**Hand-over: regional utility visit, 12 kV switch rooms**

The utility is extending rows of cubicles in small substations. It needs a free-standing, metal-enclosed ring main cabinet that feeds one cable from the row's busbars through fuses. Volume is 600 a year.

**Fit**
- The gap between neighbours is 820 mm. Their bodies are 1200 deep and 2250 high, and ours must line up. Fittings may stand out 60 in front, 20 above and 20 behind.
- Busbars (630 A, 40 mm wide, DIN 43673 ends) cross at 2030 height, 245, 495 and 745 behind the frame's front.
- One 56 mm cable enters through the floor.
- Their metering transformers weigh 16 kg each, with four M10 on 260 x 110.
- Their fuse-links are 125 A striker types, IEC 60282-1 type I, body 292.

**Duty**
- 20 kA for one second and 75 kV impulse.
- Their rule for bare live parts is 125 mm of air between phases and to earth, and 150 across an open break.
- If one fuse blows, all three phases must open. A 230 V remote trip is wanted too.

**People**
- One person operates it with their 500 mm ratchet handle (17 mm hexagon socket), using at most 200 N. Switching speed must not depend on that person.
- Nobody may reach the cable bay before the cable is dead and earthed. Its door opens at least 100°.
- Crews carry hand tools only.

**Surroundings**
- Damp indoor rooms up to 40 °C. IP2X once in the row.
- Their hoist lifts 500 kg, from above.

**Us**
- Works cost should stay near €6,000.
- We are a sheet-metal switchgear shop. Costly dedicated tooling is allowed only for shapes we use over a thousand times a year.

**Design reasoning**

## What the row and the rule book fix

The gap, the busbar places and the air distances settle most of the cabinet. I take a body of 800 x 1200 x 2250 mm. Between the posts 707 mm remain, and between the side sheets 797 mm.

The load cases are:
- 630 A through a 40 x 6 busbar: 630 / 240 = 2.6 A/mm².
- 20 kA for one second in the same bar: 83 A/mm², which heats copper by about 40 K.
- 200 N on a 500 mm handle: 100 N·m at most.
- Lifting: if two of four points carry 420 kg, each takes 2.1 kN.

## Where three poles fit, and how they break

| Question | Chosen | Rejected | Why |
|---|---|---|---|
| Pole row | front to back, pitch 210 | side by side | 420 + 2 x (41 + 125) = 752 of the 797 mm between the side sheets; the 45 mm left are too few for a frame and mechanism beside the poles |
| Breaking | moving tubes that pump air | vacuum bottles | the short gap inside a bottle is no 150 mm air break, so an isolator must follow; crews cannot check a bottle with hand tools |
| Closing | hand-charged spring | motor | the spring already keeps the effort under 200 N; a motor adds cost |
| Closing | hand-charged spring | direct handle | contact speed would depend on the person |

The switch hangs on the left wall, with its mechanism in front. The fuses stand to its right. They pull sideways out of their clips into 180 mm of free width, then come out through the door.

## One tube as contact, cylinder and pump

Each pole has a silvered copper tube, 40 x 34 mm. It slides between two tulip contacts and falls over a fixed piston. Its stroke is 195 mm, so it displaces 9.08 cm² x 19.5 cm = 177 cm³ of air through a PTFE nozzle.

The main contact parts first. A tungsten-copper rod stays inside the tube's tungsten-copper ring for over 10 mm more, so the arc burns there. With the switch open, the ring's top is at 1398.5 mm and the rod's tip at 1549, which leaves 150.5 mm.

Slotted epoxy cranks on a 27 mm hexagonal shaft lift the tubes through 50°. They insulate the tubes from the earthed shaft.

## Springs that set the speed

The closing spring has 8 mm wire, 54 outside diameter, 13 coils and a rate of 33 N/mm. It is compressed 90 mm at centre and 10 mm at the far end: ½ x 33 x (90² − 10²) = 132 J. The handle's worst torque is 2.23 kN x 37 mm = 83 N·m, or 166 N at 500 mm.

Past centre, the spring overruns the ratchet and spins a roller crank. The roller pushes the main lever down and leaves it again, so the closing drive cannot hold the switch shut.

Closing also stretches an opening spring, which stores 40 J and pulls with 59 N·m. A half-shaft holds this at 89.5 mm radius, about 660 N. The roller, main lever and half-shaft are therefore case-hardened.

A knob, a coil or any fuse striker turns the half-shaft. The coil gives 80 N x 35 mm = 2.8 N·m. I estimate that tripping needs 1 N·m.

## Dead, earthed, then open

Sensors on the cable bars feed a live-line indicator. Only its contact releases the magnetic lock, whose bolt holds a slide's tongue in the way of the earthing port. A bar between two notched discs lets only one shaft leave its open position.

The earthing shaft swings three copper blades 80° over an over-centre spring. It also pushes a shutter under the live upper contacts and frees the door's hook. A sprung pin stops anyone removing the earth while the door is open.

## Pieces and how 600 a year shapes them

| Pieces | Material | Process | What it asks of the shape |
|---|---|---|---|
| Four posts | DC01, 2 mm | roll formed | one section for all: 2,400 a year, against 9,600 long brake bends |
| Rails, doors, covers | DC01, 1–2.5 mm | laser, brake | open channels, relieved corners |
| Switch cheeks, plates, levers | S235, C45; main lever 16MnCr5 | laser, some folded or reamed | flat outlines |
| Shafts, crank and stop pins | C45, S355, S235; half-shaft 16MnCr5 | turned | cross holes for spring pins |
| Bearing flanges | CuSn12 | sand cast, turned | draft on the flange |
| Pole brackets, bells, cranks | cast epoxy | moulded, 1,800 each a year | sheds that follow the parting |
| Bars | copper | sawn or bent, drilled; pole bars laser cut and folded | 40 x 6 throughout, but for the pole bars' round ends |
| Clips, earthing jaws | phosphor bronze | laser, formed | legs set inward to grip |
| Shutter, partition plate, trip links | GPO-3 | routed | flat sheet |

The cost aim decides the posts' rolling, the single bar section and the hand drive. Large sheets have their edges brushed by hand.

Fuses, transformers, sensors, locks, instruments, breakers, trip coil, heater and one-way bearing are bought.

## Building the switch on the bench

1. Weld and coat the frame, then fit the control gear.
2. Bond the three cranks to their shaft in a jig, so that the tubes move together.
3. Put the loaded shafts sideways into the cheeks' open slots. The bearing spigots then lock them.
4. Add poles, springs, latch and interlocks.
5. Bring the switch in from the front and hold it with six M12 bolts.
6. Add transformers, bars, cable clamp, fuses and heater.
7. Hang the doors, then close the sides, roof and rear. Rivet the side sheets; the rear cover's rivets follow on site.

## Checked against the customer's list

| Target | Verdict |
|---|---|
| 820 gap | met: 808 over the screw heads |
| 1200 x 2250 body; projections 60, 20, 20 | met: 48 in front, 13 above, 4 behind |
| Busbar places and ends | met: 2030 high, 245, 495 and 745 back, 13.5 mm holes 20 and 60 from the ends; the links to the neighbours are fitted on site and need sleeves where they pass the side openings |
| Cable, transformers, fuses | met: clamp for 56 mm, M10 pattern, clips for 292 |
| 630 A | 2.6 A/mm² in the full section; temperature rise to be tested |
| 20 kA, one second | busbars and switch to be tested; if the full current returns to earth, a single earthing braid would carry 20,000 / 95 = 210 A/mm², so two of 95 mm² share it; the shorter, 340 against 450 mm, takes 57%: 11,400 / 95 = 120 A/mm², which heats it by about 40 x (120 / 83)² = 84 K; each braid lies on a steel lug of its own, as a shared lug would glow; both lugs to be tested; the same lug under each blade passes 20 kA alone into the steel shaft: the heating of lug and shaft has to be worked out, and their sections enlarged if it is too high |
| 75 kV impulse | to be tested |
| 125 mm of air | estimated least 125.7; to be gauged |
| 150 mm break | 150.5 nominal; to be gauged on each pole |
| All phases open on one fuse; remote trip | to be tested; a remote contact must be wired in parallel with the door's button on site |
| 200 N at the handle | both shafts have the 17 mm hexagon; 166 N before friction; to be tested |
| Speed independent of the person | met: springs drive both strokes; about 3 m/s expected, to be tested |
| Cable dead and earthed before entry | met at the door by the interlock chain, and at the rear cover and side sheets by eight blind rivets each, as a screwdriver would open them if only screws held them; the rear cover's are set on site with a hand riveter, once the links to the neighbours are in; missed at the roof, where an arm reaches in past the flap, at the door's pivot brackets, which a hex key undoes from in front, at the inspection lamp, which a screwdriver prises out, and above a blown fuse, where the metal is not earthed |
| Door 100° | met: 110° |
| Hand tools | met for fuses, which pull out by hand, and for bolts and screws; not shown for taking the rear cover off again, as its eight steel rivets must be drilled out: a way by hand has to be worked out |
| Damp, 40 °C | 100 W heater and humidity control; to be tested |
| IP2X | to be tested; needs neighbours or end covers over the side openings |
| 500 kg | the pieces add up to about 420 kg, 80 below the limit; to be weighed |
| €6,000 | not costed |
| Tooling over 1,000 a year | met: 2,400 posts from the roll set, at least 1,800 pieces from each epoxy mould |

These weak spots remain:
- Both air distances have under 1 mm to spare. The tolerances of frame, poles and buffer have to be added up before release, and room made for them.
- The blades earth the cable side of the fuses. With a blown fuse, the metal above it is isolated but not earthed, so the need is missed there. A second set of blades, on a shaft at the right wall that is linked to the earthing shaft, must earth the pole bars above the fuses; reach, air distances and the earthing spring's force have to be worked out.
- Without control supply the magnetic lock stays shut, so the cable cannot be earthed. The utility must say whether its 230 V is backed up; if not, lock and indicator need a battery supply.
- The roof flap is meant to lead an internal arc's gas rearward. That is untested. An internal-arc test must prove it, and show whether the busbar room needs a flap too.
- A hand folds that flap up with about 30 N, and the roof is only screwed and bolted. Behind the partition wall the cable bay begins 660 mm below, and an arm reaches 850. A grille fixed to the frame must stop the arm yet let the gas out; its openings have to be worked out before the arc test.
- The main door's two pivot brackets can be reached with the doors shut, and two M6 screws hold each. With these out, the door shifts 13 mm to the right, clear of its lock cams and hook, and comes off while the cable is live. A 6.4 mm blind rivet through each bracket's free third hole into the post must hold it.
- The inspection lamp only snaps into the main door. Without it, a hand gets through the 100 x 76 mm hole to the live cable bars. A clamp screwed on behind the door must secure it.

Still open, as the model below has none of these changes yet:
- The upper earthing blades, the grille below the roof flap, the pivot brackets' rivets, the lamp's clamp, the lock's backup supply, the tolerances of the air distances, the heating of the blades' lugs and shaft, a way to take the rear cover off by hand and the arc test hold up its release.
- Their price belongs in the costing still to be done.

design.py (build123d, millimetres) builds the pieces and their assembly, and ends with product, the parts list, where each made piece names the folder of its shop programs. Part 1 of 5:

FILE: design.py
"""HXGN17-12 ring main panel: a 12 kV incomer with puffer load switch, fuses and earthing switch."""

import math

from build123d import *


def polar(radius, angle):
    return Vector(radius * math.cos(math.radians(angle)), radius * math.sin(math.radians(angle)))


def bearing(way):
    return math.degrees(math.atan2(way.Y, way.X))


def beside(radius, angle, offset):
    """The point at that radius which lies so far to the left of the ray."""
    return polar(radius, angle + math.degrees(math.asin(offset / radius)))


def grid(xs, ys, centre=(0, 0)):
    return [Vector(centre) + (x, y) for x in xs for y in ys]


def pair(apart):
    return -apart / 2, apart / 2


# Stock, threads and fits
SKIN, STEEL, PLATE, LEVER_T, LABEL_T, TRIM_T, VENT_T = 1.5, 2, 5, 12, 0.2, 1.5, 1
PITCH = {3: 0.5, 4: 0.7, 5: 0.8, 6: 1, 8: 1.25, 10: 1.5, 12: 1.75, 24: 3}
PLAY, TAPPING_HOLE, TAPPING_PILOT = 0.05, 5.5, 3.8
BAR_W, BAR_T, BAR_EDGE, BAR_BEND, BAR_HOLE, BAR_END, BAR_STEP = 40, 6, 1, 10, 13.5, 20, 40  # DIN 43673 bar ends

# Cabinet
WIDTH, DEPTH, HEIGHT = 800, 1200, 2250
SIDE, BACK, TOP = WIDTH / 2 - SKIN, DEPTH - SKIN, HEIGHT - SKIN
POST_W, POST_D, POST_LIP, POST_L = 45, 80, 20, 2245
INNER, MID_Y, MID_Z = SIDE - POST_W, BACK / 2, STEEL + POST_L / 2
POST_X, RAIL_X = SIDE - POST_W / 2, INNER + 2 * STEEL
SHEET_SCREW_Y, SHEET_SCREW_Z = 60, [420 * (k - 2.5) for k in range(6)]
SHEET_RIVET_Z, RIVET_D, RIVET_L = [680 * (k - 1.5) for k in range(4)], 4.9, 8
RAIL_H, RAIL_FLANGE, SENSOR_RAIL_H, UPRIGHT_W, UPRIGHT_T = 50, 40, 60, 60, 2.5
BASE_RAIL, MID_RAIL, TOP_RAIL = (STEEL, 95), (1620, 1695), (2150, STEEL + POST_L)
PLINTH_H, ROOF_LAP, ROOF_SCREW_Y, LIFT_Y, LIFT_T = 38, 58, (-270, 0, 270), 52, 12
VENT, VENT_Y, VENT_SCREW_X = (500, 180), 1050, (-240, -80, 80, 240)
VENT_SCREW_Y = VENT_Y - VENT[1] / 2 - 32
BUS_Z, BUS_PITCH, BUS_PORT, BUS_SLOT, CENTRE_Y = 2030, 250, 120, 20, 495
BUS_Y = [CENTRE_Y + k * BUS_PITCH for k in (-1, 0, 1)]
SIDE_HOLE, SIDE_HOLE_D, EARTH_Y, EARTH_Z = Vector(1050, 1510), 50, 1027, 115
HEADER_Z, HEADER_TOP, HEADER_LEAN, HEADER_BACK = 2176, 2263, 47, 30
HEADER_SCREWS = grid((-330, -100, 100, 330), (2202,))
PARTITION_Z, PARTITION_T, WALL_Y, LEDGE, BOX_Y = 1590, 4, 905, 30, 92
PARTITION_SCREWS = grid((-300, 0, 300), (BOX_Y + 18, WALL_Y - 18))

# Doors; places are (x, z), seen from the front
DOOR_W, DOOR_D, DOOR_Y = 770, 18, -22
DOOR_IN = DOOR_Y + STEEL
MAIN_DOOR, UPPER_DOOR, DOOR_SWING = (70, 1644), (1672, 2172), 110
PIVOT, PIVOT_D, PIVOT_HOLE, PIVOT_COLLAR, DOOR_GAP = Vector(377, -12.5), 8, 8.3, 11, 1
BRACKET_L, BRACKET_T, BRACKET_SCREW_X = 96, 2.5, (-22, 0, 22)
BRACKET_H, BRACKET_X = UPPER_DOOR[0] - MAIN_DOOR[1] - 2 * DOOR_GAP, 340
BRACKET_Z = (MAIN_DOOR[0] - DOOR_GAP - BRACKET_H / 2, MAIN_DOOR[1] + DOOR_GAP + BRACKET_H / 2)
BRACKET_SCREWS = [side * (BRACKET_X + x) for side in (-1, 1) for x in BRACKET_SCREW_X[:2]]
LOCKS, LOCK_CAM_L, DEVICE_HOLE = grid((-324,), (199, 1556, 1918)), 42, 22.5  # IEC 60947-5-1 hole
PORT_OPENING, PORT_SIZE, LOCK_OPENING, LOCK_SIZE = Vector(-251, 1036), (165, 530), Vector(-251, 1402), (62, 75)
WINDOWS, LATTICE, DIAMOND = grid((62,), (582, 1380)), 43.5, 32
WINDOW_CLEAR, PANE, PANE_T, PANE_STUDS = (256, 170), (300, 214), 4, grid(pair(278), pair(192))
INDICATOR, CONTROLLER, INSPECTION = Vector(0, 1930), Vector(58, 1838), Vector(240, 224)
INDICATOR_CUT, CONTROLLER_CUT, INSPECTION_CUT, MAGNET_CUT = (92, 45), (45, 45), (100, 76), (58, 71)  # IEC 61554 cut-outs for the two instruments
PILOT_LAMP, BUTTON, SELECTOR = Vector(-56, 1835), Vector(-56, 1752), Vector(58, 1752)
LEGENDS = [place - (0, 44) for place in (PILOT_LAMP, BUTTON, SELECTOR)]
STIFFENER_X, STIFFENER_L = (-108, 330), 1400
STAY_LUG, STAY_BOSS, STAY_BOSS_H = Vector(307, 12), Vector(240, 20), 16
STAY_Z = (BASE_RAIL[1] + STAY_BOSS_H, MID_RAIL[1] + SKIN + STAY_BOSS_H)
STAY_SHUT = (STAY_BOSS - STAY_LUG).length
STAY_OPEN = (PIVOT + (STAY_LUG - PIVOT).rotate(Axis.Z, DOOR_SWING) - STAY_BOSS).length
SHOULDER_D, SHOULDER_L, LINK_HOLE = 8, 6, 8.2  # ISO 7379 shoulder screws carry all links

# Switch frame and shafts
POLE_PITCH, MOUNT_PITCH, MOUNT_Z = 210, 600, (850, 1120, 1390)
POLE_Y = [CENTRE_Y + k * POLE_PITCH for k in (-1, 0, 1)]
MOUNT_Y = [CENTRE_Y + y for y in pair(MOUNT_PITCH)]
CHEEK_IN, CHEEK_EDGE, CHEEK_FLANGE, CHEEK_TOP = 325, -140, 55, 1500
CHEEK_FRONT, CHEEK_BACK = CENTRE_Y - CHEEK_IN - PLATE, CENTRE_Y + CHEEK_IN + PLATE
BODY_FROM, BODY_TO = CENTRE_Y - CHEEK_IN + 0.3, CENTRE_Y + CHEEK_IN - 0.3
MEMBER_X, MEMBER_Z, MEMBER_H, FOOT_BOLT_Z = -168, 1330, 110, (1308, 1352)
TOP_PLATE_Z, TOP_PLATE_T, BELL_BOLT_X = 1480, 8, (-238, -195)
TIE, TIE_D, TIE_WALL = Vector(-315, 970), 30, 2
CLOSING, MAIN, TRIP, EARTHING = Vector(-294, 1145), Vector(-209, 1145), Vector(-209, 1030), Vector(-250, 878)
SHAFT_HEX, JOURNAL, FRONT_JOURNAL, SMALL_SHAFT, SMALL_JOURNAL, HANDLE_HEX, PORT_D = 27, 25, 20, 20, 16, 17, 32
FLANGE_T, BIG_FLANGE, SMALL_FLANGE, THRUST_GAP, TRIP_BUSH_GAP = 10, 54, 44, 0.3, 1.5
SHAFT_END = CHEEK_BACK + FLANGE_T + 1

# Planes of the mechanism, from the front; each is the back face of its piece
FACE_Y, SLIDE_Y, HANDLE_Y, HANDLE_L, KNOB_Y = -14.5, -12.3, -11, 23, -17
SECTOR_Y, DISC_Y, FRONT_PLATE_Y, CAM_Y, LEVER_Y, REAR_PLATE_Y, CRANK_Y = 19, 47.5, 53, 68, 81, 102, 127
EYE_T, PIN_D, PIN_HEAD, PIN_THREAD, PIN_PITCH = 12, 16, 20, 14, 1.5
STRUT_Y = (REAR_PLATE_Y + CHEEK_FRONT) / 2
FRONT_BAY, REAR_BAY = REAR_PLATE_Y - PLATE - FRONT_PLATE_Y, CHEEK_FRONT - REAR_PLATE_Y
FACE_PILLAR_L, HUB_L = FRONT_PLATE_Y - PLATE - FACE_Y, DISC_Y - PLATE - SECTOR_Y
PLATE_X, PILLARS = (-345, -125), grid((-325, -175), (790, 1278))
LONG_BOLTS = [Vector(-225, 1272), Vector(-328, 1045), Vector(-328, 822), Vector(-155, 810)]
SHORT_BOLTS = [Vector(-225, 1455), Vector(-320, 630)]
BACKSTOP_D, BACKSTOP_W = 47, 14

# Closing drive: the roller enters and leaves the main lever's flank like a Geneva pin
MAIN_SWING, MAIN_LIMIT = 50, 53
ROLLER_R, ROLLER_D, ROLLER_ANGLE, FLANK_ANGLE, FLANK_L = 40, 24, 205, 156, 70
CLOSE_CRANK_R, CLOSE_CENTRE = 40, 130
CLOSE_CRANK_ANGLE = 90 + CLOSE_CENTRE
OPEN_LEVER_R, TAIL_W, TAIL_L, STOP_D, STOP_END, BUFFER_D = 55, 20, 70, 16, 12, 30
EARTH_CRANK_R, EARTH_SWING, BLADE_OPEN = 45, 80, -98
EARTH_CRANK_ANGLE = -90 - EARTH_SWING / 2
BUFFER = MAIN + beside(65, -90, -(TAIL_W + BUFFER_D) / 2)
EARTH_STOPS = [EARTHING + beside(60, 90 + side * EARTH_SWING / 2, side * (TAIL_W + STOP_D) / 2) for side in (-1, 1)]

# Spring struts: crank pin, eye, seat, spring, seat, trunnion
GUIDE_D, GUIDE_HOLE, GUIDE_THREAD, SEAT_T, TRUNNION_D, TRUNNION_FLAT, DRIVE_SEAT_W = 10, 10.2, 14, 5, 30, 10, 56
LONG_EYE, SHORT_EYE, SHORT_SPRING = 68, 45, 160
SHORT_STRUT = SHORT_EYE + SHORT_SPRING + 2 * SEAT_T + TRUNNION_FLAT
CRANK_PINS = [CLOSING + polar(CLOSE_CRANK_R, CLOSE_CRANK_ANGLE), EARTHING + polar(EARTH_CRANK_R, EARTH_CRANK_ANGLE)]
TRUNNIONS = [CLOSING + (0, 274), CRANK_PINS[1] + beside(SHORT_STRUT, -90, EARTHING.X - CRANK_PINS[1].X)]
LONG_STRUT = (TRUNNIONS[0] - CRANK_PINS[0]).length
# wire, outside, active coils, free and fitted length
CLOSING_SPRING = (8, 54, 13, 236, round(LONG_STRUT - LONG_EYE - 2 * SEAT_T - TRUNNION_FLAT, 2))
EARTHING_SPRING = (6.5, 44, 13, 197, SHORT_SPRING)
DOOR_PIN_SPRING = (1.2, 16, 5, 34, 20)
OPENING_SPRING, RETURN_SPRING = (7, 48, 25, 265, 302), (0.9, 8, 32, 44, 64)  # these pull; their lengths run from hook to hook
OPEN_PEG, OPEN_LEVER_Y, PEG_L, PEG_NECK = MAIN + polar(OPEN_LEVER_R, -MAIN_SWING / 2), REAR_PLATE_Y + LEVER_T + 1, 25, 13
OPEN_ANCHOR = OPEN_PEG - (0, OPENING_SPRING[4] - OPENING_SPRING[0] - (PEG_NECK + STOP_D) / 2)

# Latch and trip gear
HALF_D, HALF_JOURNAL, LATCH_R, LATCH_ANGLE, RIM_END, HALF_REST, LATCH_SWING, LATCH_FILLET = 16, 10, 89.5, -62, -42, 4.5, 20, 1
HALF = MAIN + polar(LATCH_R + 0.5, LATCH_ANGLE)
LATCH_Y, FINGER_Y, LATCH_SPRING_Y = (LEVER_Y - LEVER_T - 2, LEVER_Y + 2), FRONT_PLATE_Y + LEVER_T + 0.3, 89
OVERTRAVEL_STOP = MAIN + beside(65, RIM_END + MAIN_LIMIT, STOP_D / 2)
ANCHOR_D, ANCHOR_NECK, ANCHOR_HEAD, FINGER, FEELER, FINGER_TAIL = 5, 3.5, 3, polar(30, 211), polar(25, 65), polar(22, -10)
CAM_T, CAM_SCREWS = 8, [polar(52, angle) for angle in (-84, -64)]
TRIP_SWING, TOE_R, TOE_D, COIL_ARM, COIL_ARM_L, COIL_ARM_W = 30, 28, 8, -105, 52, 14
LATCHED_FINGER = HALF + FINGER.rotate(Axis.Z, LATCH_SWING) - TRIP
TOE_ANGLE = bearing(beside(LATCHED_FINGER.length, bearing(LATCHED_FINGER), -TOE_D))
HOOK_SPAN, TRIP_SPRING_Y = RETURN_SPRING[4] - RETURN_SPRING[0] - ANCHOR_NECK, 31
FINGER_HOOK, TRIP_HOOK = HALF + FINGER_TAIL, TRIP + polar(COIL_ARM_L, COIL_ARM)
LATCH_ANCHOR, TRIP_ANCHOR = FINGER_HOOK + (0, HOOK_SPAN), TRIP_HOOK - (HOOK_SPAN, 0)
COIL, COIL_SIZE, COIL_SCREW_X, COIL_PLUG_X = Vector(-250, 995), (70, 36, 26), (-22, -40), -58
TRIP_LEVER_R, TRIP_LEVER_ANGLE, TRIP_LEVER_T = 40, 30, 8
FLAP, FLAP_T, FLAP_HALF, FLAP_RISE, FLAP_TAIL_ANGLE, CLIP_GROOVE = Vector(100, 812), 2, 32, 19, 239, 0.75
TRIP_PIN, FLAP_TAIL = TRIP + polar(TRIP_LEVER_R, TRIP_LEVER_ANGLE), FLAP + polar(TRIP_LEVER_R, FLAP_TAIL_ANGLE)

# Interlocks and flags
DISC_R, NOTCH, NOSE_SLOPE, BAR_GUIDES = 40, 6, 1.2, grid((EARTHING.X,), (955, 1060))
GUARD, GUARD_D, GUARD_L = CLOSING - (0, 23), 12, 54
FLAG_D, FLAG_L, FLAG_R, MAIN_WINDOW, EARTH_WINDOW = 16, 25, 40, 120, 90
AUXILIARY, AUXILIARY_SCREWS, LOBE = MAIN + (0, DISC_R + 12), grid(pair(20), (12,)), 4
HOOK_Z, SECTOR_R, DOOR_PIN_R, DOOR_PIN_ANGLE, DOOR_PIN_D, DOOR_PIN_COLLAR, DOOR_PIN_TRAVEL = 845, 104, 111, 15, 12, 26, 8
DOOR_PIN, PIN_GROOVE = EARTHING + polar(DOOR_PIN_R, DOOR_PIN_ANGLE), (9, 1.15)
SLIDE_X, SLIDE_W, SLIDE_TRAVEL, BOLT_TRAVEL = -192, 16, 8, 8
SLIDE_GUIDES, SLIDE_GRIP, SLIDE_HOOK = grid((SLIDE_X,), (960, 1340)), EARTHING - (0, 42), Vector(-210, 1220)
SLIDE_ANCHOR, MAGNET_SCREWS = SLIDE_HOOK + (0, RETURN_SPRING[4] - RETURN_SPRING[0] - 4), grid((0,), pair(88))

# Poles, on x = 0
STROKE = 2 * -MAIN.X * math.tan(math.radians(MAIN_SWING / 2))
PLUG_Z, PLUG_H, PLUG_D, PLUG_THREAD, PLUG_FLAT = MAIN.Y - STROKE / 2, 30, 36, 12, 18
TUBE_D, TUBE_BORE, TUBE_L, ARC_RING_H, NOZZLE_THREAD = 40, 34, 322, 14, 8
TUBE_SOCKET, LEAD_IN_ANGLE, LEAD_IN_R, TOP_LEAD_IN = PLUG_THREAD + 4, 15, 3, 1.5  # ISO 3601-2 lead-ins
TUBE_TOP = PLUG_Z + PLUG_H / 2 + TUBE_L
TINE_Y, TINE_T, FORK_SLOT, FORK_GAP, LINER_T, LINER_MITRE, BOND_LINE = 27, 12, (202, 244), 10.3, 2, 45, 0.2
SHELF_Z, SHELF_T, STEP_Z, LEG_X, LEG_W, LEG_END = 1305, 20, 1010, (30, 75), 50, 826
HOLDER_D, HOLDER_H, HOLDER_SCREWS = 80, 18, [polar(33, 45 + 90 * k) for k in range(4)]
BUSH_D, BUSH_H = 46, 15
TULIP_D, TULIP_H, TULIP_THREAD, TULIP_NECK_Z, TULIP_WAIST, GARTER_Z = 52, 60, 14, 42, 47, 50
SLIT_SAW, SLIT_W, SLIT_SAW_Z = 125, 2, 79
ROD_D, ROD_FLATS, ROD_FLATS_Z, PISTON_ROD_L, PISTON_H, RING_GROOVE_D = 12, 10, (4, 16), 350, 16, 28.8
BELL_Z, BELL_ROOF, BELL_TOP, BELL_FOOT_T = 1436, 1652, 1667, 25
BELL_SHEDS = ((88, 1526), (85, 1559), (82, 1592), (78, 1625), (72, 1656))
UPPER_CUP_H, CUP_FLOOR, UPPER_SHANK_H, ARC_ROD_L, ARC_ROD_THREAD = 49, 20, 34, 83, 12
SHUTTER_Z, SHUTTER_T, SHUTTER_X, SHUTTER_PIN = 1426, 4, (-335, -72), Vector(-312, 1442)
GUIDE_SECTION, GUIDE_GROOVE, GUIDE_GROOVE_Z, GUIDE_Z, GUIDE_X = (20, 25), (8, 4.6), 15.7, 1410, (-340, 78)
GUIDE_SCREWS = grid((-255, -160), (GUIDE_Z + 7.5,))
BLOCK_Y, BLOCK_SCREW_X = CENTRE_Y + CHEEK_IN - GUIDE_SECTION[0] - 12, pair(24)
ROCKER, ROCKER_ARM, SHUTTER_CRANK = Vector(-242, 1262), polar(60, 212), polar(35, -30)
ROCKER_Y, SHUTTER_SET = SHAFT_END + LEVER_T, bearing(SHUTTER_CRANK) - 90

# Fuses, earthing switch and cable bay
CAP_D, CAP_L, FUSE_L, FUSE_D = 45, 33, 292, 76  # IEC 60282-1 type I
CLIP_T, CLIP_W, CLIP_REACH, CLIP_SCREWS, JAW_Z = 2, 30, 54, pair(16), 783
CLIP_Z = (850, 850 + FUSE_L + CAP_L)
BAR_X = LEG_X[1] + BAR_T
FUSE_X = BAR_X + CLIP_REACH
TERMINAL_Z = (670, CLIP_Z[0] + BAR_END)
LAP_Z = (TERMINAL_Z[0] + BAR_END, TERMINAL_Z[0] + BAR_END + BAR_STEP)
BLADE_ROOT, BLADE_L, BLADE_BOLTS, LUG_T, BRAID_Y = 30, 320, (45, 72), 8, 775
BLADE_SECTION = [(-20, -3), (12, -3), (20, -1), (20, 1), (12, 3), (-20, 3)]
CT_X, CT_Z, CT_H, CT_BOLTS, CT_TERMINALS = -20, 340, 225, grid(pair(260), pair(110)), (-60, -28, 28, 60)
BEARER_PITCH, BEARER_LAP = MOUNT_PITCH + UPRIGHT_W + RAIL_H, 30
BEARER_Y, BEARER_Z, PAD_Z = [CENTRE_Y + y for y in pair(BEARER_PITCH)], CT_Z - RAIL_FLANGE, CT_Z + CT_H + BAR_T / 2
POST_H, INSERT_H, INSERT_THREAD, SMALL_INSERT_H, SMALL_INSERT_THREAD, SENSOR_Z = 140, 28, 21, 21, 15, 650
CABLE_X = INNER - POST_H - BAR_T / 2
TRANSFORMER_LINK = [(LEG_X[1] - BAR_T / 2, LAP_Z[1] + BAR_END), (LEG_X[1] - BAR_T / 2, 625), (CT_X, 625), (CT_X, PAD_Z), (CT_X - 76, PAD_Z)]
CABLE_BAR = [(CT_X + 12, PAD_Z), (130, PAD_Z), (130, 690), (CABLE_X, 690), (CABLE_X, 520)]
CABLE, CABLE_D, GLAND_OPENING, GLAND_HOLE, GLAND_STUDS = Vector(195, CENTRE_Y), 70, 160, 90, grid(pair(190), (-90, -25, 25, 90))
CLAMP_Z, CLAMP_T, SADDLE_W, CLAMP_BOLTS, CLAMP_STUDS = 110, 3, 30, pair(124), grid((-60,), pair(270))
BUS_L, BUS_POST_X, DROPPER_REACH = 540, pair(320), 80
DROPPER_SKEW = math.degrees(math.asin((BUS_PITCH - POLE_PITCH) / DROPPER_REACH))
DROPPER_ANGLES = (-DROPPER_SKEW, 180, DROPPER_SKEW)
STUD_Z, BUS_RAIL_Z = BELL_ROOF + UPPER_SHANK_H, BUS_Z + BAR_T / 2 + POST_H
DROPPER = [(-BAR_END, BAR_T / 2), (DROPPER_REACH / 2, BAR_T / 2), (DROPPER_REACH / 2, BUS_Z - BAR_T - STUD_Z), (DROPPER_REACH + BAR_END, BUS_Z - BAR_T - STUD_Z)]
EARTH_BOSS_X, BOSS_THREAD, BRANCH_X, BRANCH_FROM, SCREEN_Y, RISER_BOLT_Z = pair(460), 22, -290, 620, (640, 680, 720), (480, 580)
EARTH_RISER = [(BRANCH_X + BAR_END, EARTH_Z + 2.5 * BAR_T), (BAR_T / 2 - INNER, EARTH_Z + 2.5 * BAR_T), (BAR_T / 2 - INNER, RISER_BOLT_Z[1] + BAR_END)]

# Control gear
BOX_IN, DIN_Z, DIN_L, DIN_STUD_X = BOX_Y - SKIN, 2010, 620, (-295, -20, 295)
DIN_Y = BOX_IN - 7.5  # IEC 60715 rail 35 x 7.5
BREAKER_X, BREAKER_H, STRIP_X, STRIP_H, WAY, ENTRY_RISE = (125, 165), 84, (-270, -215, 215, 270, 75), 44, 6.2, 22
MOUNT_H, STUD_FLANGE, LOOM_Z, DOOR_LOOM_Z = 5.5, 2, 2110, 1795
BOARD, BOARD_T, BOARD_HOLES, BOARD_PLUG_X, BOARD_FUSE, BOARD_AT, BOARD_RISE = (96, 70), 1.6, [(x, y) for x in pair(86) for y in pair(60)], 25, (-20, 5), Vector(-120, 1915), 12
BOX_GROMMETS, GROMMET_HOLE = [Vector(-325, 66), Vector(20, 66), Vector(325, 66)], 32
HEATER_X, HEATER_SCREWS, FEED_PITCH = 235, pair(140), 265
FEED_MOUNT_Y = [150 + k * FEED_PITCH for k in range(4)]
TIE_HOLE, TIE_EDGE, POST_TIES, BEARER_TIE_X, RAIL_TIE_Y = 5, 8, [POLE_PITCH * k for k in range(-3, 4)], -270, [y - 90 for y in POLE_Y]


# ---------------------------------------------------------------- Sketches and features

PLANES = {"x": (Plane.YZ, 1), "y": (Plane.XZ, -1), "z": (Plane.XY, 1)}
RIGHT, LEFT, REAR, FRONT, UP, DOWN = (1, 0, 0), (-1, 0, 0), (0, 1, 0), (0, -1, 0), (0, 0, 1), (0, 0, -1)
ORIGIN = Vector(0, 0)


def core_hole(d, pitch=None):
    return round(d - (pitch or PITCH[d]) + 0.01, 1)


def relief(pitch):
    """Width and depth of the undercut at a thread's shoulder."""
    return 2 * pitch, round(0.7 * pitch, 1)


def circles(d, *centres):
    with BuildSketch() as sketch:
        with Locations(*centres or [ORIGIN]):
            Circle(d / 2)
    return sketch.sketch


def panels(size, *centres, r=0):
    with BuildSketch() as sketch:
        with Locations(*centres or [ORIGIN]):
            RectangleRounded(*size, r) if r else Rectangle(*size)
    return sketch.sketch


def field(x0, x1, y0, y1, r=0):
    return panels((abs(x1 - x0), abs(y1 - y0)), ((x0 + x1) / 2, (y0 + y1) / 2), r=r)


def hexagon(flats, angle=0):
    with BuildSketch() as sketch:
        RegularPolygon(flats / 2, 6, major_radius=False, rotation=angle)
    return sketch.sketch


def outline(*corners, r=0):
    corners = [Vector(corner) for corner in corners]
    if sum(a.cross(b).Z for a, b in zip(corners, corners[1:] + corners[:1])) < 0:
        corners.reverse()
    with BuildSketch() as sketch:
        Polygon(*corners, align=None)
        if r:
            fillet(sketch.vertices(), r)
    return sketch.sketch


def arm(start, end, d, end_d=None):
    """Two circles and their tangents: a lever, a link or a slot."""
    start, end, end_d = Vector(start), Vector(end), end_d or d
    way, spread = bearing(end - start), math.degrees(math.acos((d - end_d) / 2 / (end - start).length))
    with BuildSketch() as sketch:
        with BuildLine():
            heel = ThreePointArc(*(start + polar(d / 2, way + angle) for angle in (spread, 180, -spread)))
            nose = ThreePointArc(*(end + polar(end_d / 2, way + angle) for angle in (-spread, 0, spread)))
            Line(heel @ 1, nose @ 0)
            Line(nose @ 1, heel @ 0)
        make_face()
    return sketch.sketch


def sector(radius, start, end, apex=ORIGIN):
    with BuildSketch() as sketch:
        with BuildLine():
            rim = CenterArc(ORIGIN, radius, start, end - start)
            Polyline(rim @ 1, apex, rim @ 0)
        make_face()
    return sketch.sketch


def folded(corners, t, radii=None):
    """The section of a folded strip, from the corners of its middle line and their inside radii."""
    corners = [Vector(corner) for corner in corners]
    ways = [bearing(b - a) for a, b in zip(corners, corners[1:])]
    with BuildSketch() as sketch:
        with BuildLine():
            for side in (-t / 2, t / 2):
                here = corners[0] + polar(side, ways[0] + 90)
                for corner, before, after, inside in zip(corners[1:], ways, ways[1:], radii or [t] * len(ways)):
                    turn = (after - before + 180) % 360 - 180
                    radius = math.copysign(inside + t / 2, turn)
                    centre = corner + polar(radius / math.cos(math.radians(turn / 2)), before + turn / 2 + 90)
                    bend = ThreePointArc(*(centre + polar(side - radius, before + turn * share + 90) for share in (0, 0.5, 1)))
                    Line(here, bend @ 0)
                    here = bend @ 1
                Line(here, corners[-1] + polar(side, ways[-1] + 90))
            for end in (0, -1):
                Line(*(corners[end] + polar(side, ways[end] + 90) for side in pair(t)))
        make_face()
    return sketch.sketch


def trough(web, flange, t, r=None):
    """A channel's section, with the outside of its web on the origin; a negative flange hangs down."""
    x, y = (web - t) / 2, math.copysign(t / 2, flange)
    return folded([(-x, flange), (-x, y), (x, y), (x, flange)], t, [r or t] * 2)


def pad(sketch, axis, start, end, mode=Mode.ADD):
    """Extrudes a sketch between two places on an axis."""
    plane, sign = PLANES[axis]
    extrude(plane.offset(sign * min(start, end)) * sketch, amount=abs(end - start), dir=plane.z_dir * sign, mode=mode)


def cut(sketch, axis="z", start=-HEIGHT, end=HEIGHT):
    pad(sketch, axis, start, end, Mode.SUBTRACT)


def turned(*profile, axis="z", mode=Mode.ADD):
    """Revolves a profile of (diameter, place along the axis)."""
    section = outline(*((d / 2, place) for d, place in profile))
    revolve(Plane.XZ * section if axis == "z" else section, Axis.Z if axis == "z" else Axis.Y, mode=mode)


def tip(d, end, way, chamfer_size=0.5):
    """A chamfered end, from the flank to the axis."""
    return [(d, end - way * chamfer_size), (d - 2 * chamfer_size, end), (0, end)]


def stud(d, shoulder, end, pitch=None):
    """A male thread with its undercut, from the shoulder to the axis."""
    (width, depth), way = relief(pitch or PITCH[d]), math.copysign(1, end - shoulder)
    return [(d - 2 * depth, shoulder), (d - 2 * depth, shoulder + way * width), (d, shoulder + way * width), *tip(d, end, way, depth)]


def flat(sketch, t):
    with BuildPart() as piece:
        pad(sketch, "z", 0, t)
    return piece.part


def ring(d, bore, length):
    return flat(circles(d) - circles(bore), length)


def channel(length, web, flange=RAIL_FLANGE, t=STEEL, holes=None, r=None):
    """Along X, with its web on z = 0."""
    with BuildPart() as piece:
        pad(trough(web, flange, t, r), "x", *pair(length))
        if holes:
            cut(holes, "z", -t, t)
    return piece.part


def pan(width, low, high, depth, t):
    """A face on z = 0 with four flanges folded back and relieved corners."""
    corner = 2 * t + 0.5
    with BuildPart() as piece:
        pad(trough(width, -depth, t), "y", low + corner, high - corner)
        pad(Pos((low + high) / 2, 0) * trough(high - low, -depth, t), "x", *pair(width - 2 * corner))
    return piece.part


def bent_bar(corners):
    """Round-edged copper bar, bent the easy way along corners (x, z)."""
    with BuildPart() as piece:
        with BuildLine(Plane.XZ) as path:
            FilletPolyline(*corners, radius=BAR_BEND)
        (x0, z0), (x1, z1) = corners[:2]
        sweep(Plane((x0, 0, z0), x_dir=REAR, z_dir=(x1 - x0, 0, z1 - z0)) * panels((BAR_W, BAR_T), r=BAR_EDGE), path.wire())
    return piece.part


def middle(span):
    return sum(span) / 2


def extent(span):
    return span[1] - span[0]


# ---------------------------------------------------------------- Welded frame

def make_floor():
    with BuildPart() as piece:
        pad(field(-SIDE, SIDE, 0, BACK, r=4), "z", 0, STEEL)
        cut(panels((GLAND_OPENING, GLAND_OPENING), CABLE, r=10))
        cut(circles(6, *(CABLE + place for place in GLAND_STUDS + CLAMP_STUDS)))
        cut(circles(16, *grid(pair(520), (90, BACK - 90))))  # anchor holes
    return piece.part


def make_front_post():
    near, x, y = STEEL / 2, POST_W - STEEL / 2, POST_D - STEEL / 2
    with BuildPart() as piece:
        pad(folded([(x, POST_LIP), (x, near), (near, near), (near, y), (x, y), (x, POST_D - POST_LIP)], STEEL), "z", *pair(POST_L))
        cut(circles(TAPPING_PILOT, *grid((SHEET_SCREW_Y,), SHEET_SCREW_Z)), "x", 0, STEEL)
        cut(circles(RIVET_D, *grid((SHEET_SCREW_Y,), SHEET_RIVET_Z)), "x", 0, STEEL)
        cut(circles(TIE_HOLE, *grid((POST_LIP - TIE_EDGE, POST_D - POST_LIP + TIE_EDGE), POST_TIES)), "x", POST_W - STEEL, POST_W)
    return piece.part


def make_rear_post():
    with BuildPart() as piece:
        add(make_front_post())
        cut(circles(TAPPING_PILOT, *grid((POST_W / 2,), SHEET_SCREW_Z)), "y", 0, STEEL)
        cut(circles(RIVET_D, *grid((POST_W / 2,), SHEET_RIVET_Z)), "y", 0, STEEL)
    return piece.part


def cross_rail(span, holes):
    return channel(2 * INNER, extent(span), -RAIL_FLANGE, holes=Pos(0, -middle(span)) * holes)


def make_base_cross_rail():
    return cross_rail(BASE_RAIL, circles(8.7, *grid(BRACKET_SCREWS, BRACKET_Z[:1])))


def make_mid_cross_rail():
    return cross_rail(MID_RAIL, circles(8.7, *grid(BRACKET_SCREWS, BRACKET_Z[1:])))


def make_top_cross_rail():
    return cross_rail(TOP_RAIL, circles(TAPPING_HOLE, *HEADER_SCREWS))


def make_side_rail():
    with BuildPart() as piece:
        add(channel(BACK - 2 * POST_D, RAIL_H, SIDE - STEEL - RAIL_X))
        cut(circles(TAPPING_PILOT, *grid(ROOF_SCREW_Y, (POST_X - RAIL_X,))), "y", 0, RAIL_H)
    return piece.part


def make_sensor_rail():
    with BuildPart() as piece:
        add(channel(BACK - 2 * POST_D, SENSOR_RAIL_H, POST_W - STEEL, holes=circles(11, *grid(POLE_Y, (0,), (-MID_Y, 0)))))
        cut(circles(TIE_HOLE, *grid(RAIL_TIE_Y, (12, 26), (-MID_Y, 0))), "y", 0, SENSOR_RAIL_H)
    return piece.part


UPRIGHT = (STEEL + RAIL_H, PARTITION_Z - RAIL_H)


def make_upright():
    holes = circles(BAR_HOLE, *grid(MOUNT_Z, (0,))) + circles(11, *grid(RISER_BOLT_Z, (0,)))
    return channel(extent(UPRIGHT), UPRIGHT_W, POST_W - STEEL, UPRIGHT_T, Pos(-middle(UPRIGHT), 0) * holes)


def make_bearer():
    """Butts on the right side rail and laps an upright."""
    holes = circles(TAPPING_PILOT, *grid(HEATER_SCREWS, (0,), (HEATER_X, 0))) + circles(TIE_HOLE, *grid((BEARER_TIE_X,), pair(2 * TIE_EDGE)))
    return channel(2 * RAIL_X + BEARER_LAP, RAIL_H, holes=Pos(BEARER_LAP / 2, 0) * holes)


def make_transformer_rail():
    with BuildPart() as piece:
        add(channel(BEARER_PITCH + RAIL_H, RAIL_H, holes=circles(11, *((y - CENTRE_Y + bolt.Y, 0) for y in POLE_Y for bolt in CT_BOLTS[:2]))))
        cut(circles(TIE_HOLE, *grid(RAIL_TIE_Y, (RAIL_FLANGE - TIE_EDGE,), (-CENTRE_Y, 0))), "y", -RAIL_H, 0)
    return piece.part


def make_busbar_rail():
    return channel(BACK - 2 * STEEL, UPRIGHT_W, holes=circles(11, *((y - MID_Y, 0) for y in BUS_Y)))


def make_plinth():
    return channel(2 * SIDE, PLINTH_H, DOOR_Y)


def make_instrument_box():
    """Keeps the control gear apart from the busbars"""
    with BuildPart() as piece:
        add(pan(2 * INNER, MID_RAIL[1], TOP_RAIL[0], BOX_Y - 5, SKIN).mirror(Plane.XY))
        cut(circles(4, *grid(DIN_STUD_X, (DIN_Z,))) + circles(4.2, *(BOARD_AT + hole for hole in BOARD_HOLES)), "z", 0, SKIN)
        cut(circles(GROMMET_HOLE, *((place.X, BOX_Y - place.Y) for place in BOX_GROMMETS)), "y", MID_RAIL[1], MID_RAIL[1] + SKIN)
        cut(panels((64, PLATE + 6), (LOCKS[2].Y - 6, BOX_Y - POST_LIP - PLATE / 2), r=2), "x", -INNER, 0)
    return piece.part


def partition(height):
    """An upright sheet with a ledge for the partition plate."""
    with BuildPart() as piece:
        pad(folded([(SKIN / 2, height), (SKIN / 2, SKIN / 2), (LEDGE, SKIN / 2)], SKIN), "x", *pair(2 * SIDE - 4))
        cut(circles(TAPPING_PILOT, *(place - (0, BOX_Y) for place in PARTITION_SCREWS[::2])))
    return piece.part


def make_partition_apron():
    return partition(MID_RAIL[1] + 25 - PARTITION_Z)


def make_partition_wall():
    """Behind it an arc in the cable bay rises to the relief flap."""
    height = TOP - STEEL - PARTITION_Z
    with BuildPart() as piece:
        add(partition(height))
        for side, x in zip((-1, 1), BUS_POST_X):
            cut(field(side * RAIL_X, side * SIDE, TOP - RAIL_H - PARTITION_Z, height), "y")
            cut(field(x - UPRIGHT_W / 2 - 0.5, x + UPRIGHT_W / 2 + 0.5, BUS_RAIL_Z - PARTITION_Z, height), "y")
    return piece.part


def make_partition_plate():
    with BuildPart() as piece:
        pad(field(3 - SIDE, SIDE - 3, BOX_Y + 4, WALL_Y - 4, r=4), "z", 0, PARTITION_T)
        cut(circles(2 * BELL_SHEDS[2][0] + 6, *grid((0,), POLE_Y)) + circles(TAPPING_HOLE, *PARTITION_SCREWS))
    return piece.part


def make_lifting_plate():
    """Takes an eye bolt for transport, and then a roof bolt"""
    return flat(field(STEEL, POST_W - STEEL, STEEL, POST_D - STEEL, r=3) - circles(12, (POST_W / 2, LIFT_Y)), LIFT_T)


def make_stay_boss():
    """The stay's slot drops over its pin as the door is hung."""
    with BuildPart() as piece:
        turned((0, 0), (16, 0), (16, STAY_BOSS_H), (SHOULDER_D, STAY_BOSS_H), *tip(SHOULDER_D, STAY_BOSS_H + 11, 1))
    return piece.part


def make_earth_boss():
    with BuildPart() as piece:
        pad(circles(25), "z", 0, EARTH_Z - STEEL)
        cut(circles(10), "z", EARTH_Z - STEEL - BOSS_THREAD, EARTH_Z)
    return piece.part


# ---------------------------------------------------------------- Covers

def make_side_sheet():
    with BuildPart() as piece:
        pad(field(0, BACK, 0, HEIGHT - ROOF_LAP - 1, r=2), "z", 0, SKIN)
        # the slot breaks the steel ring round each phase
        cut(circles(BUS_PORT, *grid(BUS_Y, (BUS_Z,))) + panels((2 * BUS_PITCH, BUS_SLOT), (CENTRE_Y, BUS_Z)))
        cut(circles(SIDE_HOLE_D, SIDE_HOLE) + panels((70, 20), (EARTH_Y, EARTH_Z + BAR_T / 2), r=3))
        cut(circles(TAPPING_HOLE, *grid((SHEET_SCREW_Y, BACK - SHEET_SCREW_Y), SHEET_SCREW_Z, (0, MID_Z))))
        cut(circles(RIVET_D, *grid((SHEET_SCREW_Y, BACK - SHEET_SCREW_Y), SHEET_RIVET_Z, (0, MID_Z))))
    return piece.part


def make_rear_cover():
    return flat(field(-WIDTH / 2, WIDTH / 2, ROOF_LAP, HEIGHT - ROOF_LAP, r=2) - circles(TAPPING_HOLE, *grid(pair(2 * POST_X), SHEET_SCREW_Z, (0, MID_Z))) - circles(RIVET_D, *grid(pair(2 * POST_X), SHEET_RIVET_Z, (0, MID_Z))), SKIN)


def make_roof():
    with BuildPart() as piece:
        pad(trough(WIDTH, -ROOF_LAP, SKIN), "y", 0, BACK)
        cut(panels(VENT, (0, VENT_Y), r=10) + circles(TAPPING_PILOT, *grid(VENT_SCREW_X, (VENT_SCREW_Y,))))
        cut(circles(TAPPING_HOLE, *grid(pair(2 * POST_X), ROOF_SCREW_Y, (0, MID_Y))) + circles(BAR_HOLE, *grid(pair(2 * POST_X), (LIFT_Y, BACK - LIFT_Y))))
    return piece.part


def make_relief_flap():
    """Folds up along its slots under an internal arc and throws the gas rearward"""
    with BuildPart() as piece:
        pad(field(-VENT[0] / 2 - 20, VENT[0] / 2 + 20, -12, VENT[1] + 52, r=5), "z", 0, VENT_T)
        cut(circles(TAPPING_HOLE, *grid(VENT_SCREW_X, (0,))) + panels((70, 3), *grid(range(-225, 226, 90), (16,)), r=1))
    return piece.part


def make_header():
    low, high = HEADER_Z + STEEL / 2, HEADER_TOP - STEEL / 2
    section = folded([(-STEEL / 2, HEADER_SCREWS[0].Y + 8), (-STEEL / 2, low), (DOOR_Y - 4, low), (-HEADER_LEAN, high), (HEADER_BACK, high)], STEEL)
    with BuildPart() as piece:
        pad(Pos(0, -HEADER_Z) * section, "x", *pair(WIDTH))
        cut(circles(TAPPING_PILOT, *(place - (0, HEADER_Z) for place in HEADER_SCREWS)), "y", -STEEL, 0)
        cut(circles(PIVOT_HOLE, PIVOT), "z", 0, STEEL)
    return piece.part


def make_gland_plate():
    return flat(field(-110, 110, 0.2, 110, r=2) - circles(GLAND_HOLE) - circles(6.6, *GLAND_STUDS), STEEL)


def make_clamp_bracket():
    x = -(CABLE_D + CLAMP_T) / 2
    with BuildPart() as piece:
        pad(folded([(CLAMP_STUDS[0].X - 14, CLAMP_T / 2), (x, CLAMP_T / 2), (x, CLAMP_Z + 25)], CLAMP_T), "y", *pair(310))
        cut(field(-115, 115, -20, CLAMP_Z - 45, r=10), "x")
        cut(circles(6.6, *CLAMP_STUDS))
        cut(circles(9, *grid(CLAMP_BOLTS, (CLAMP_Z,))), "x")
    return piece.part


def make_cable_saddle():
    """Squeezes the rubber packing round the cable's sheath."""
    foot, side, crown = (CLAMP_T - CABLE_D) / 2, (CABLE_D + CLAMP_T) / 2, (CABLE_D + CLAMP_T) / 2 - 4
    half = [(foot, CLAMP_BOLTS[1] + 14), (foot, side), (crown, side)]
    with BuildPart() as piece:
        pad(folded(half + [(x, -y) for x, y in reversed(half)], CLAMP_T), "z", *pair(SADDLE_W))
        cut(circles(9, *grid(CLAMP_BOLTS, (0,))), "x")
    return piece.part


# ---------------------------------------------------------------- Doors

def door(span, openings):
    with BuildPart() as piece:
        add(pan(DOOR_W, *span, DOOR_D, STEEL))
        cut(openings, "z", -STEEL, 0)
        cut(circles(PIVOT_D, (PIVOT.X, DOOR_Y - PIVOT.Y)), "y")
    return piece.part


def make_main_door():
    with BuildSketch() as lattices:
        with Locations(*WINDOWS):
            for columns, rows in ((5, 4), (6, 3)):
                with GridLocations(LATTICE, LATTICE, columns, rows):
                    RegularPolygon(DIAMOND / 2, 4)
    ports = panels(PORT_SIZE, PORT_OPENING, r=2) + panels(LOCK_SIZE, LOCK_OPENING, r=2)
    return door(MAIN_DOOR, lattices.sketch + ports + panels(INSPECTION_CUT, INSPECTION) + circles(DEVICE_HOLE, *LOCKS[:2]))


def make_upper_door():
    return door(UPPER_DOOR, panels(INDICATOR_CUT, INDICATOR) + panels(CONTROLLER_CUT, CONTROLLER) + circles(DEVICE_HOLE, LOCKS[2], PILOT_LAMP, BUTTON, SELECTOR))


def make_door_stiffener():
    return channel(STIFFENER_L, 30, 16, SKIN)


def make_pivot_pin():
    with BuildPart() as piece:
        turned((0, -STEEL), (PIVOT_D, -STEEL), (PIVOT_D, 0), (PIVOT_COLLAR, 0), (PIVOT_COLLAR, DOOR_GAP), (PIVOT_D, DOOR_GAP), *tip(PIVOT_D, 11, 1, 1))
    return piece.part


def make_pivot_bracket():
    """The left pair serves for opposite hanging."""
    with BuildPart() as piece:
        add(channel(BRACKET_L, BRACKET_H, -DOOR_Y, BRACKET_T, circles(6.6, *grid(BRACKET_SCREW_X, (0,)))))
        cut(circles(PIVOT_HOLE, *grid(pair(2 * (PIVOT.X - BRACKET_X)), (-PIVOT.Y,))), "y")
    return piece.part


def make_stay_lug():
    return flat(field(-12, 12, DOOR_IN - STAY_LUG.Y, 0) + circles(24) - circles(6), LUG_T)


def make_door_stay():
    return flat(arm(ORIGIN, (STAY_OPEN, 0), 22) - circles(LINK_HOLE) - arm((STAY_SHUT - 4, 0), (STAY_OPEN - 0.1, 0), LINK_HOLE), PLATE)


def make_door_hook():
    """The door sector stands in its notch until the cable is earthed"""
    return flat(field(-160, -128, DOOR_IN, SECTOR_Y + 16, r=1) - field(-170, -146, SECTOR_Y - PLATE - 2, SECTOR_Y + 1.5, r=1), LUG_T)


def window_frame(hole):
    return flat(panels(PANE, r=4) - panels(WINDOW_CLEAR, r=4) - circles(hole, *PANE_STUDS), SKIN)


def make_stud_frame():
    return window_frame(4)


def make_pane_frame():
    return window_frame(4.5)


def make_pane():
    return flat(panels(PANE, r=4) - circles(6, *PANE_STUDS), PANE_T)


def make_lock_cam():
    return flat(arm(ORIGIN, (10 - LOCK_CAM_L, 0), 20) - panels((8.2, 8.2)), PLATE)


def trim(opening, width):
    return flat(panels([side + 2 * width for side in opening], r=2) - panels(opening, r=2), TRIM_T)


def make_port_trim():
    return trim(PORT_SIZE, 11)


def make_lock_trim():
    return trim(LOCK_SIZE, 9)


def label(*size):
    return flat(panels(size, r=2), LABEL_T)


def make_warning_label():
    return label(195, 78)


def make_caution_label():
    return label(106, 25)


def make_instruction_label():
    return label(104, 38)


def make_diagram_label():
    return label(146, 220)


def make_legend_label():
    return label(50, 14)


def make_rectifier_board():
    return flat(panels(BOARD, r=2) - circles(3.2, *BOARD_HOLES) - circles(2.7, BOARD_FUSE), BOARD_T)


# ---------------------------------------------------------------- Switch frame and shafts

SHAFTS = ((MAIN, JOURNAL, BIG_FLANGE), (EARTHING, JOURNAL, BIG_FLANGE), (TRIP, SMALL_JOURNAL, SMALL_FLANGE))


def cheek(way, bottom):
    """Its outer face is y = 0. The shafts go in sideways through open slots, and the bearings' spigots lock them there."""
    x = PLATE / 2 - INNER
    with BuildPart() as piece:
        pad(folded([(CHEEK_EDGE, way * PLATE / 2), (x, way * PLATE / 2), (x, way * CHEEK_FLANGE)], PLATE), "z", bottom, CHEEK_TOP)
        for centre, journal, bolts in SHAFTS:
            cut(circles(journal + 8, centre) + arm(centre, (0, centre.Y), journal + 1) + circles(6.6, *grid((0,), pair(bolts), centre)), "y")
        for z in MOUNT_Z:
            cut(arm(*grid((way * (MOUNT_Y[0] - CHEEK_FRONT),), (z - 5.5, z + 5.5)), 14), "x")
    return piece.part


def make_front_cheek():
    with BuildPart() as piece:
        add(cheek(1, 595))
        cut(outline((-222, 595), (CHEEK_EDGE, 595), (CHEEK_EDGE, 780)), "y")
        cut(circles(SMALL_JOURNAL, *TRUNNIONS) + circles(STOP_END, BUFFER, OPEN_ANCHOR, *EARTH_STOPS), "y")
        cut(circles(9, TIE, *LONG_BOLTS, *SHORT_BOLTS) + circles(6.6, *GUIDE_SCREWS), "y")
        cut(field(-335, -262, 1070, 1380, r=20) + field(-325, -225, 665, 795, r=20), "y")
    return piece.part


def make_rear_cheek():
    with BuildPart() as piece:
        add(cheek(-1, 810))
        cut(circles(6.6, *GUIDE_SCREWS) + circles(STOP_END + 0.2, ROCKER) + arm(SHUTTER_PIN, SHUTTER_PIN + (145, 0), 14) + field(-335, -262, 1010, 1380, r=20), "y")
    return piece.part


def make_cross_member():
    return channel(2 * CHEEK_IN, MEMBER_H, t=PLATE, holes=circles(11, *grid([y - CENTRE_Y for y in POLE_Y], [z - MEMBER_Z for z in FOOT_BOLT_Z])))


def make_top_plate():
    return flat(field(-256, -176, *pair(2 * CHEEK_IN)) - circles(11, *grid(BELL_BOLT_X, [y - CENTRE_Y for y in POLE_Y])), TOP_PLATE_T)


def make_tie_tube():
    return ring(TIE_D, TIE_D - 2 * TIE_WALL, 2 * CHEEK_IN)


def flange_outline(journal, bolts):
    return arm(ORIGIN, (0, bolts / 2), journal + 16, 16) + arm(ORIGIN, (0, -bolts / 2), journal + 16, 16)


def flange_bearing(journal, bolts):
    with BuildPart() as piece:
        extrude(flange_outline(journal, bolts), amount=FLANGE_T, dir=UP, taper=2)
        pad(circles(journal + 7.8), "z", -PLATE, 0)
        cut(circles(journal) + circles(6, *grid((0,), pair(bolts))))
    return piece.part


def make_large_bearing():
    return flange_bearing(JOURNAL, BIG_FLANGE)


def make_small_bearing():
    return flange_bearing(SMALL_JOURNAL, SMALL_FLANGE)


def bush(bore, gap):
    seat, flange = bore + 4.04, CAM_Y - LEVER_T - FRONT_PLATE_Y - gap
    with BuildPart() as piece:
        turned((bore, -PLATE), (seat - 1, -PLATE), (seat, 0.5 - PLATE), (seat, 0), (bore + 10, 0), (bore + 10, flange), (bore, flange))
    return piece.part


def make_front_bush():
    return bush(FRONT_JOURNAL, THRUST_GAP)


def make_trip_bush():
    """Stands clear of the coil lever: the shoulders between the two small bearings locate the shaft."""
    return bush(SMALL_JOURNAL, TRIP_BUSH_GAP)


def cross_holes(d, *places):
    """For the spring pins; they all lie along X."""
    cut(circles(d, *grid(places, (0,))), "x")


HUB_PIN_Y, KNOB_PIN_Y = SECTOR_Y + HUB_L / 2, KNOB_Y - 5
CRANK_PIN_Y, CAM_PIN_Y, LEVER_PIN_Y, OPEN_PIN_Y, REAR_PIN_Y = (y - LEVER_T / 2 for y in (CRANK_Y, CAM_Y, LEVER_Y, OPEN_LEVER_Y, ROCKER_Y))


def hexagon_shaft(start, step, end):
    small, large = FRONT_JOURNAL - PLAY, JOURNAL - PLAY
    with BuildPart() as piece:
        turned(*tip(small, start, -1, 1)[::-1], (small, step), (large - 2, step), (large, step + 1), *tip(large, end, 1, 1), axis="y")
        pad(hexagon(SHAFT_HEX, 30), "y", BODY_FROM, BODY_TO)
    return piece.part


def make_main_shaft():
    with BuildPart() as piece:
        add(hexagon_shaft(SECTOR_Y - PLATE - 1, LEVER_Y - LEVER_T - 1, SHAFT_END))
        cross_holes(6, HUB_PIN_Y, LEVER_PIN_Y, OPEN_PIN_Y)
    return piece.part


def make_earthing_shaft():
    with BuildPart() as piece:
        add(hexagon_shaft(HANDLE_Y, FRONT_PLATE_Y + 5, ROCKER_Y))
        cut(circles(JOURNAL) - hexagon(HANDLE_HEX), "y", HANDLE_Y, HANDLE_Y + HANDLE_L)
        cross_holes(6, HUB_PIN_Y, CRANK_PIN_Y)
        with Locations(Pos(0, REAR_PIN_Y, 0) * Rot(Y=90 + EARTHING_SET - SHUTTER_SET)):
            Cylinder(3, 2 * JOURNAL, mode=Mode.SUBTRACT)
    return piece.part


def make_closing_shaft():
    """Takes a ratchet handle, which it overruns once the spring has passed centre."""
    d, seat = FRONT_JOURNAL - PLAY, FRONT_JOURNAL + 0.01
    with BuildPart() as piece:
        turned(*tip(d, HANDLE_Y, -1, 1)[::-1], (d, LEVER_Y), (seat, LEVER_Y), *tip(seat, CRANK_Y, 1, 1), axis="y")
        cut(circles(JOURNAL) - hexagon(HANDLE_HEX), "y", HANDLE_Y, HANDLE_Y + HANDLE_L)
        cross_holes(6, CAM_PIN_Y, CRANK_PIN_Y)
    return piece.part


def make_trip_shaft():
    d = SMALL_JOURNAL - PLAY
    with BuildPart() as piece:
        turned(*tip(d, KNOB_Y - 10, -1)[::-1], (d, BODY_FROM), (SMALL_SHAFT, BODY_FROM), (SMALL_SHAFT, BODY_TO), (d, BODY_TO), *tip(d, SHAFT_END, 1), axis="y")
        cross_holes(4, KNOB_PIN_Y, CAM_PIN_Y)
    return piece.part

# ---------------------------------------------------------------- Spring mechanism

def make_rear_plate():
    left, right = PLATE_X
    with BuildPart() as piece:
        pad(outline((left, 595), (-222, 595), (right, 790), (right, 1200), (-205, 1475), (left, 1475), r=8), "z", 0, PLATE)
        cut(circles(SMALL_JOURNAL, *TRUNNIONS) + circles(HALF_JOURNAL, HALF) + circles(STOP_END, BUFFER, OPEN_ANCHOR, OVERTRAVEL_STOP, *EARTH_STOPS))
        cut(circles(JOURNAL + 2, MAIN, EARTHING) + circles(SMALL_JOURNAL + 2, TRIP) + circles(BACKSTOP_D - 6, CLOSING))
        cut(circles(9, *LONG_BOLTS, *SHORT_BOLTS) + circles(DOOR_PIN_D + 0.3, DOOR_PIN) + circles(ANCHOR_D, LATCH_ANCHOR))
        cut(field(-325, -245, 1195, 1390, r=20) + field(-325, -215, 665, 795, r=20) + field(-325, -235, 935, 1025, r=20))
    return piece.part


def make_front_plate():
    with BuildSketch() as trip_slot:  # its ends stop the trip shaft
        with BuildLine(mode=Mode.PRIVATE):
            path = CenterArc(TRIP, COIL_ARM_L, COIL_ARM + 0.5, TRIP_SWING - 1)
        SlotArc(path, ANCHOR_D + 1)
    with BuildPart() as piece:
        pad(field(*PLATE_X, 775, 1293, r=8), "z", 0, PLATE)
        cut(circles(FRONT_JOURNAL + 4, CLOSING, MAIN, EARTHING) + circles(SMALL_JOURNAL + 4, TRIP) + circles(HALF_JOURNAL, HALF) + circles(STOP_END, OVERTRAVEL_STOP))
        cut(circles(9, *LONG_BOLTS) + circles(DOOR_PIN_D + 0.3, DOOR_PIN) + trip_slot.sketch)
        cut(circles(6, *BAR_GUIDES, *PILLARS) + circles(ANCHOR_D, TRIP_ANCHOR) + circles(4, *(AUXILIARY + place for place in AUXILIARY_SCREWS)))
        cut(circles(4.5, *grid(COIL_SCREW_X, (0,), COIL)) + panels((18, 22), COIL + (COIL_PLUG_X, 0), r=2))
    return piece.part


def make_backstop_housing():
    return ring(BACKSTOP_D + 11, BACKSTOP_D - 0.05, BACKSTOP_W)


def make_front_spacer():
    return ring(16, 9, FRONT_BAY)


def make_rear_spacer():
    return ring(16, 9, REAR_BAY)


def stop_pin(length):
    """Shut in between two plates."""
    end = STOP_END - PLAY
    with BuildPart() as piece:
        turned(*tip(end, -PLATE, -1)[::-1], (end, 0), (STOP_D, 0), (STOP_D, length), (end, length), *tip(end, length + PLATE, 1))
    return piece.part


def make_stop_pin():
    return stop_pin(REAR_BAY)


def make_overtravel_pin():
    return stop_pin(FRONT_BAY)


def pinned_lever(sketch, bore, pin=6, reach=30):
    with BuildPart() as piece:
        pad(sketch - circles(bore), "z", 0, LEVER_T)
        cut(circles(pin, (0, LEVER_T / 2)), "x", -reach, reach)
    return piece.part


def crank(bore, radius, angle, tail=None):
    """Carries a crank pin; the tail meets the stops."""
    sketch = arm(ORIGIN, polar(radius, angle), bore + 20, 30) - circles(PIN_THREAD, polar(radius, angle))
    return pinned_lever(sketch if tail is None else sketch + arm(ORIGIN, polar(TAIL_L, tail), TAIL_W), bore, reach=radius)


def make_closing_crank():
    return crank(FRONT_JOURNAL, CLOSE_CRANK_R, 90)


def make_roller_crank():
    return crank(FRONT_JOURNAL, ROLLER_R, 90 + ROLLER_ANGLE - CLOSE_CRANK_ANGLE)


def make_opening_lever():
    return crank(JOURNAL, OPEN_LEVER_R, -90, tail=MAIN_SWING / 2 - 180)


def make_earthing_crank():
    return crank(JOURNAL, EARTH_CRANK_R, -90, tail=90)
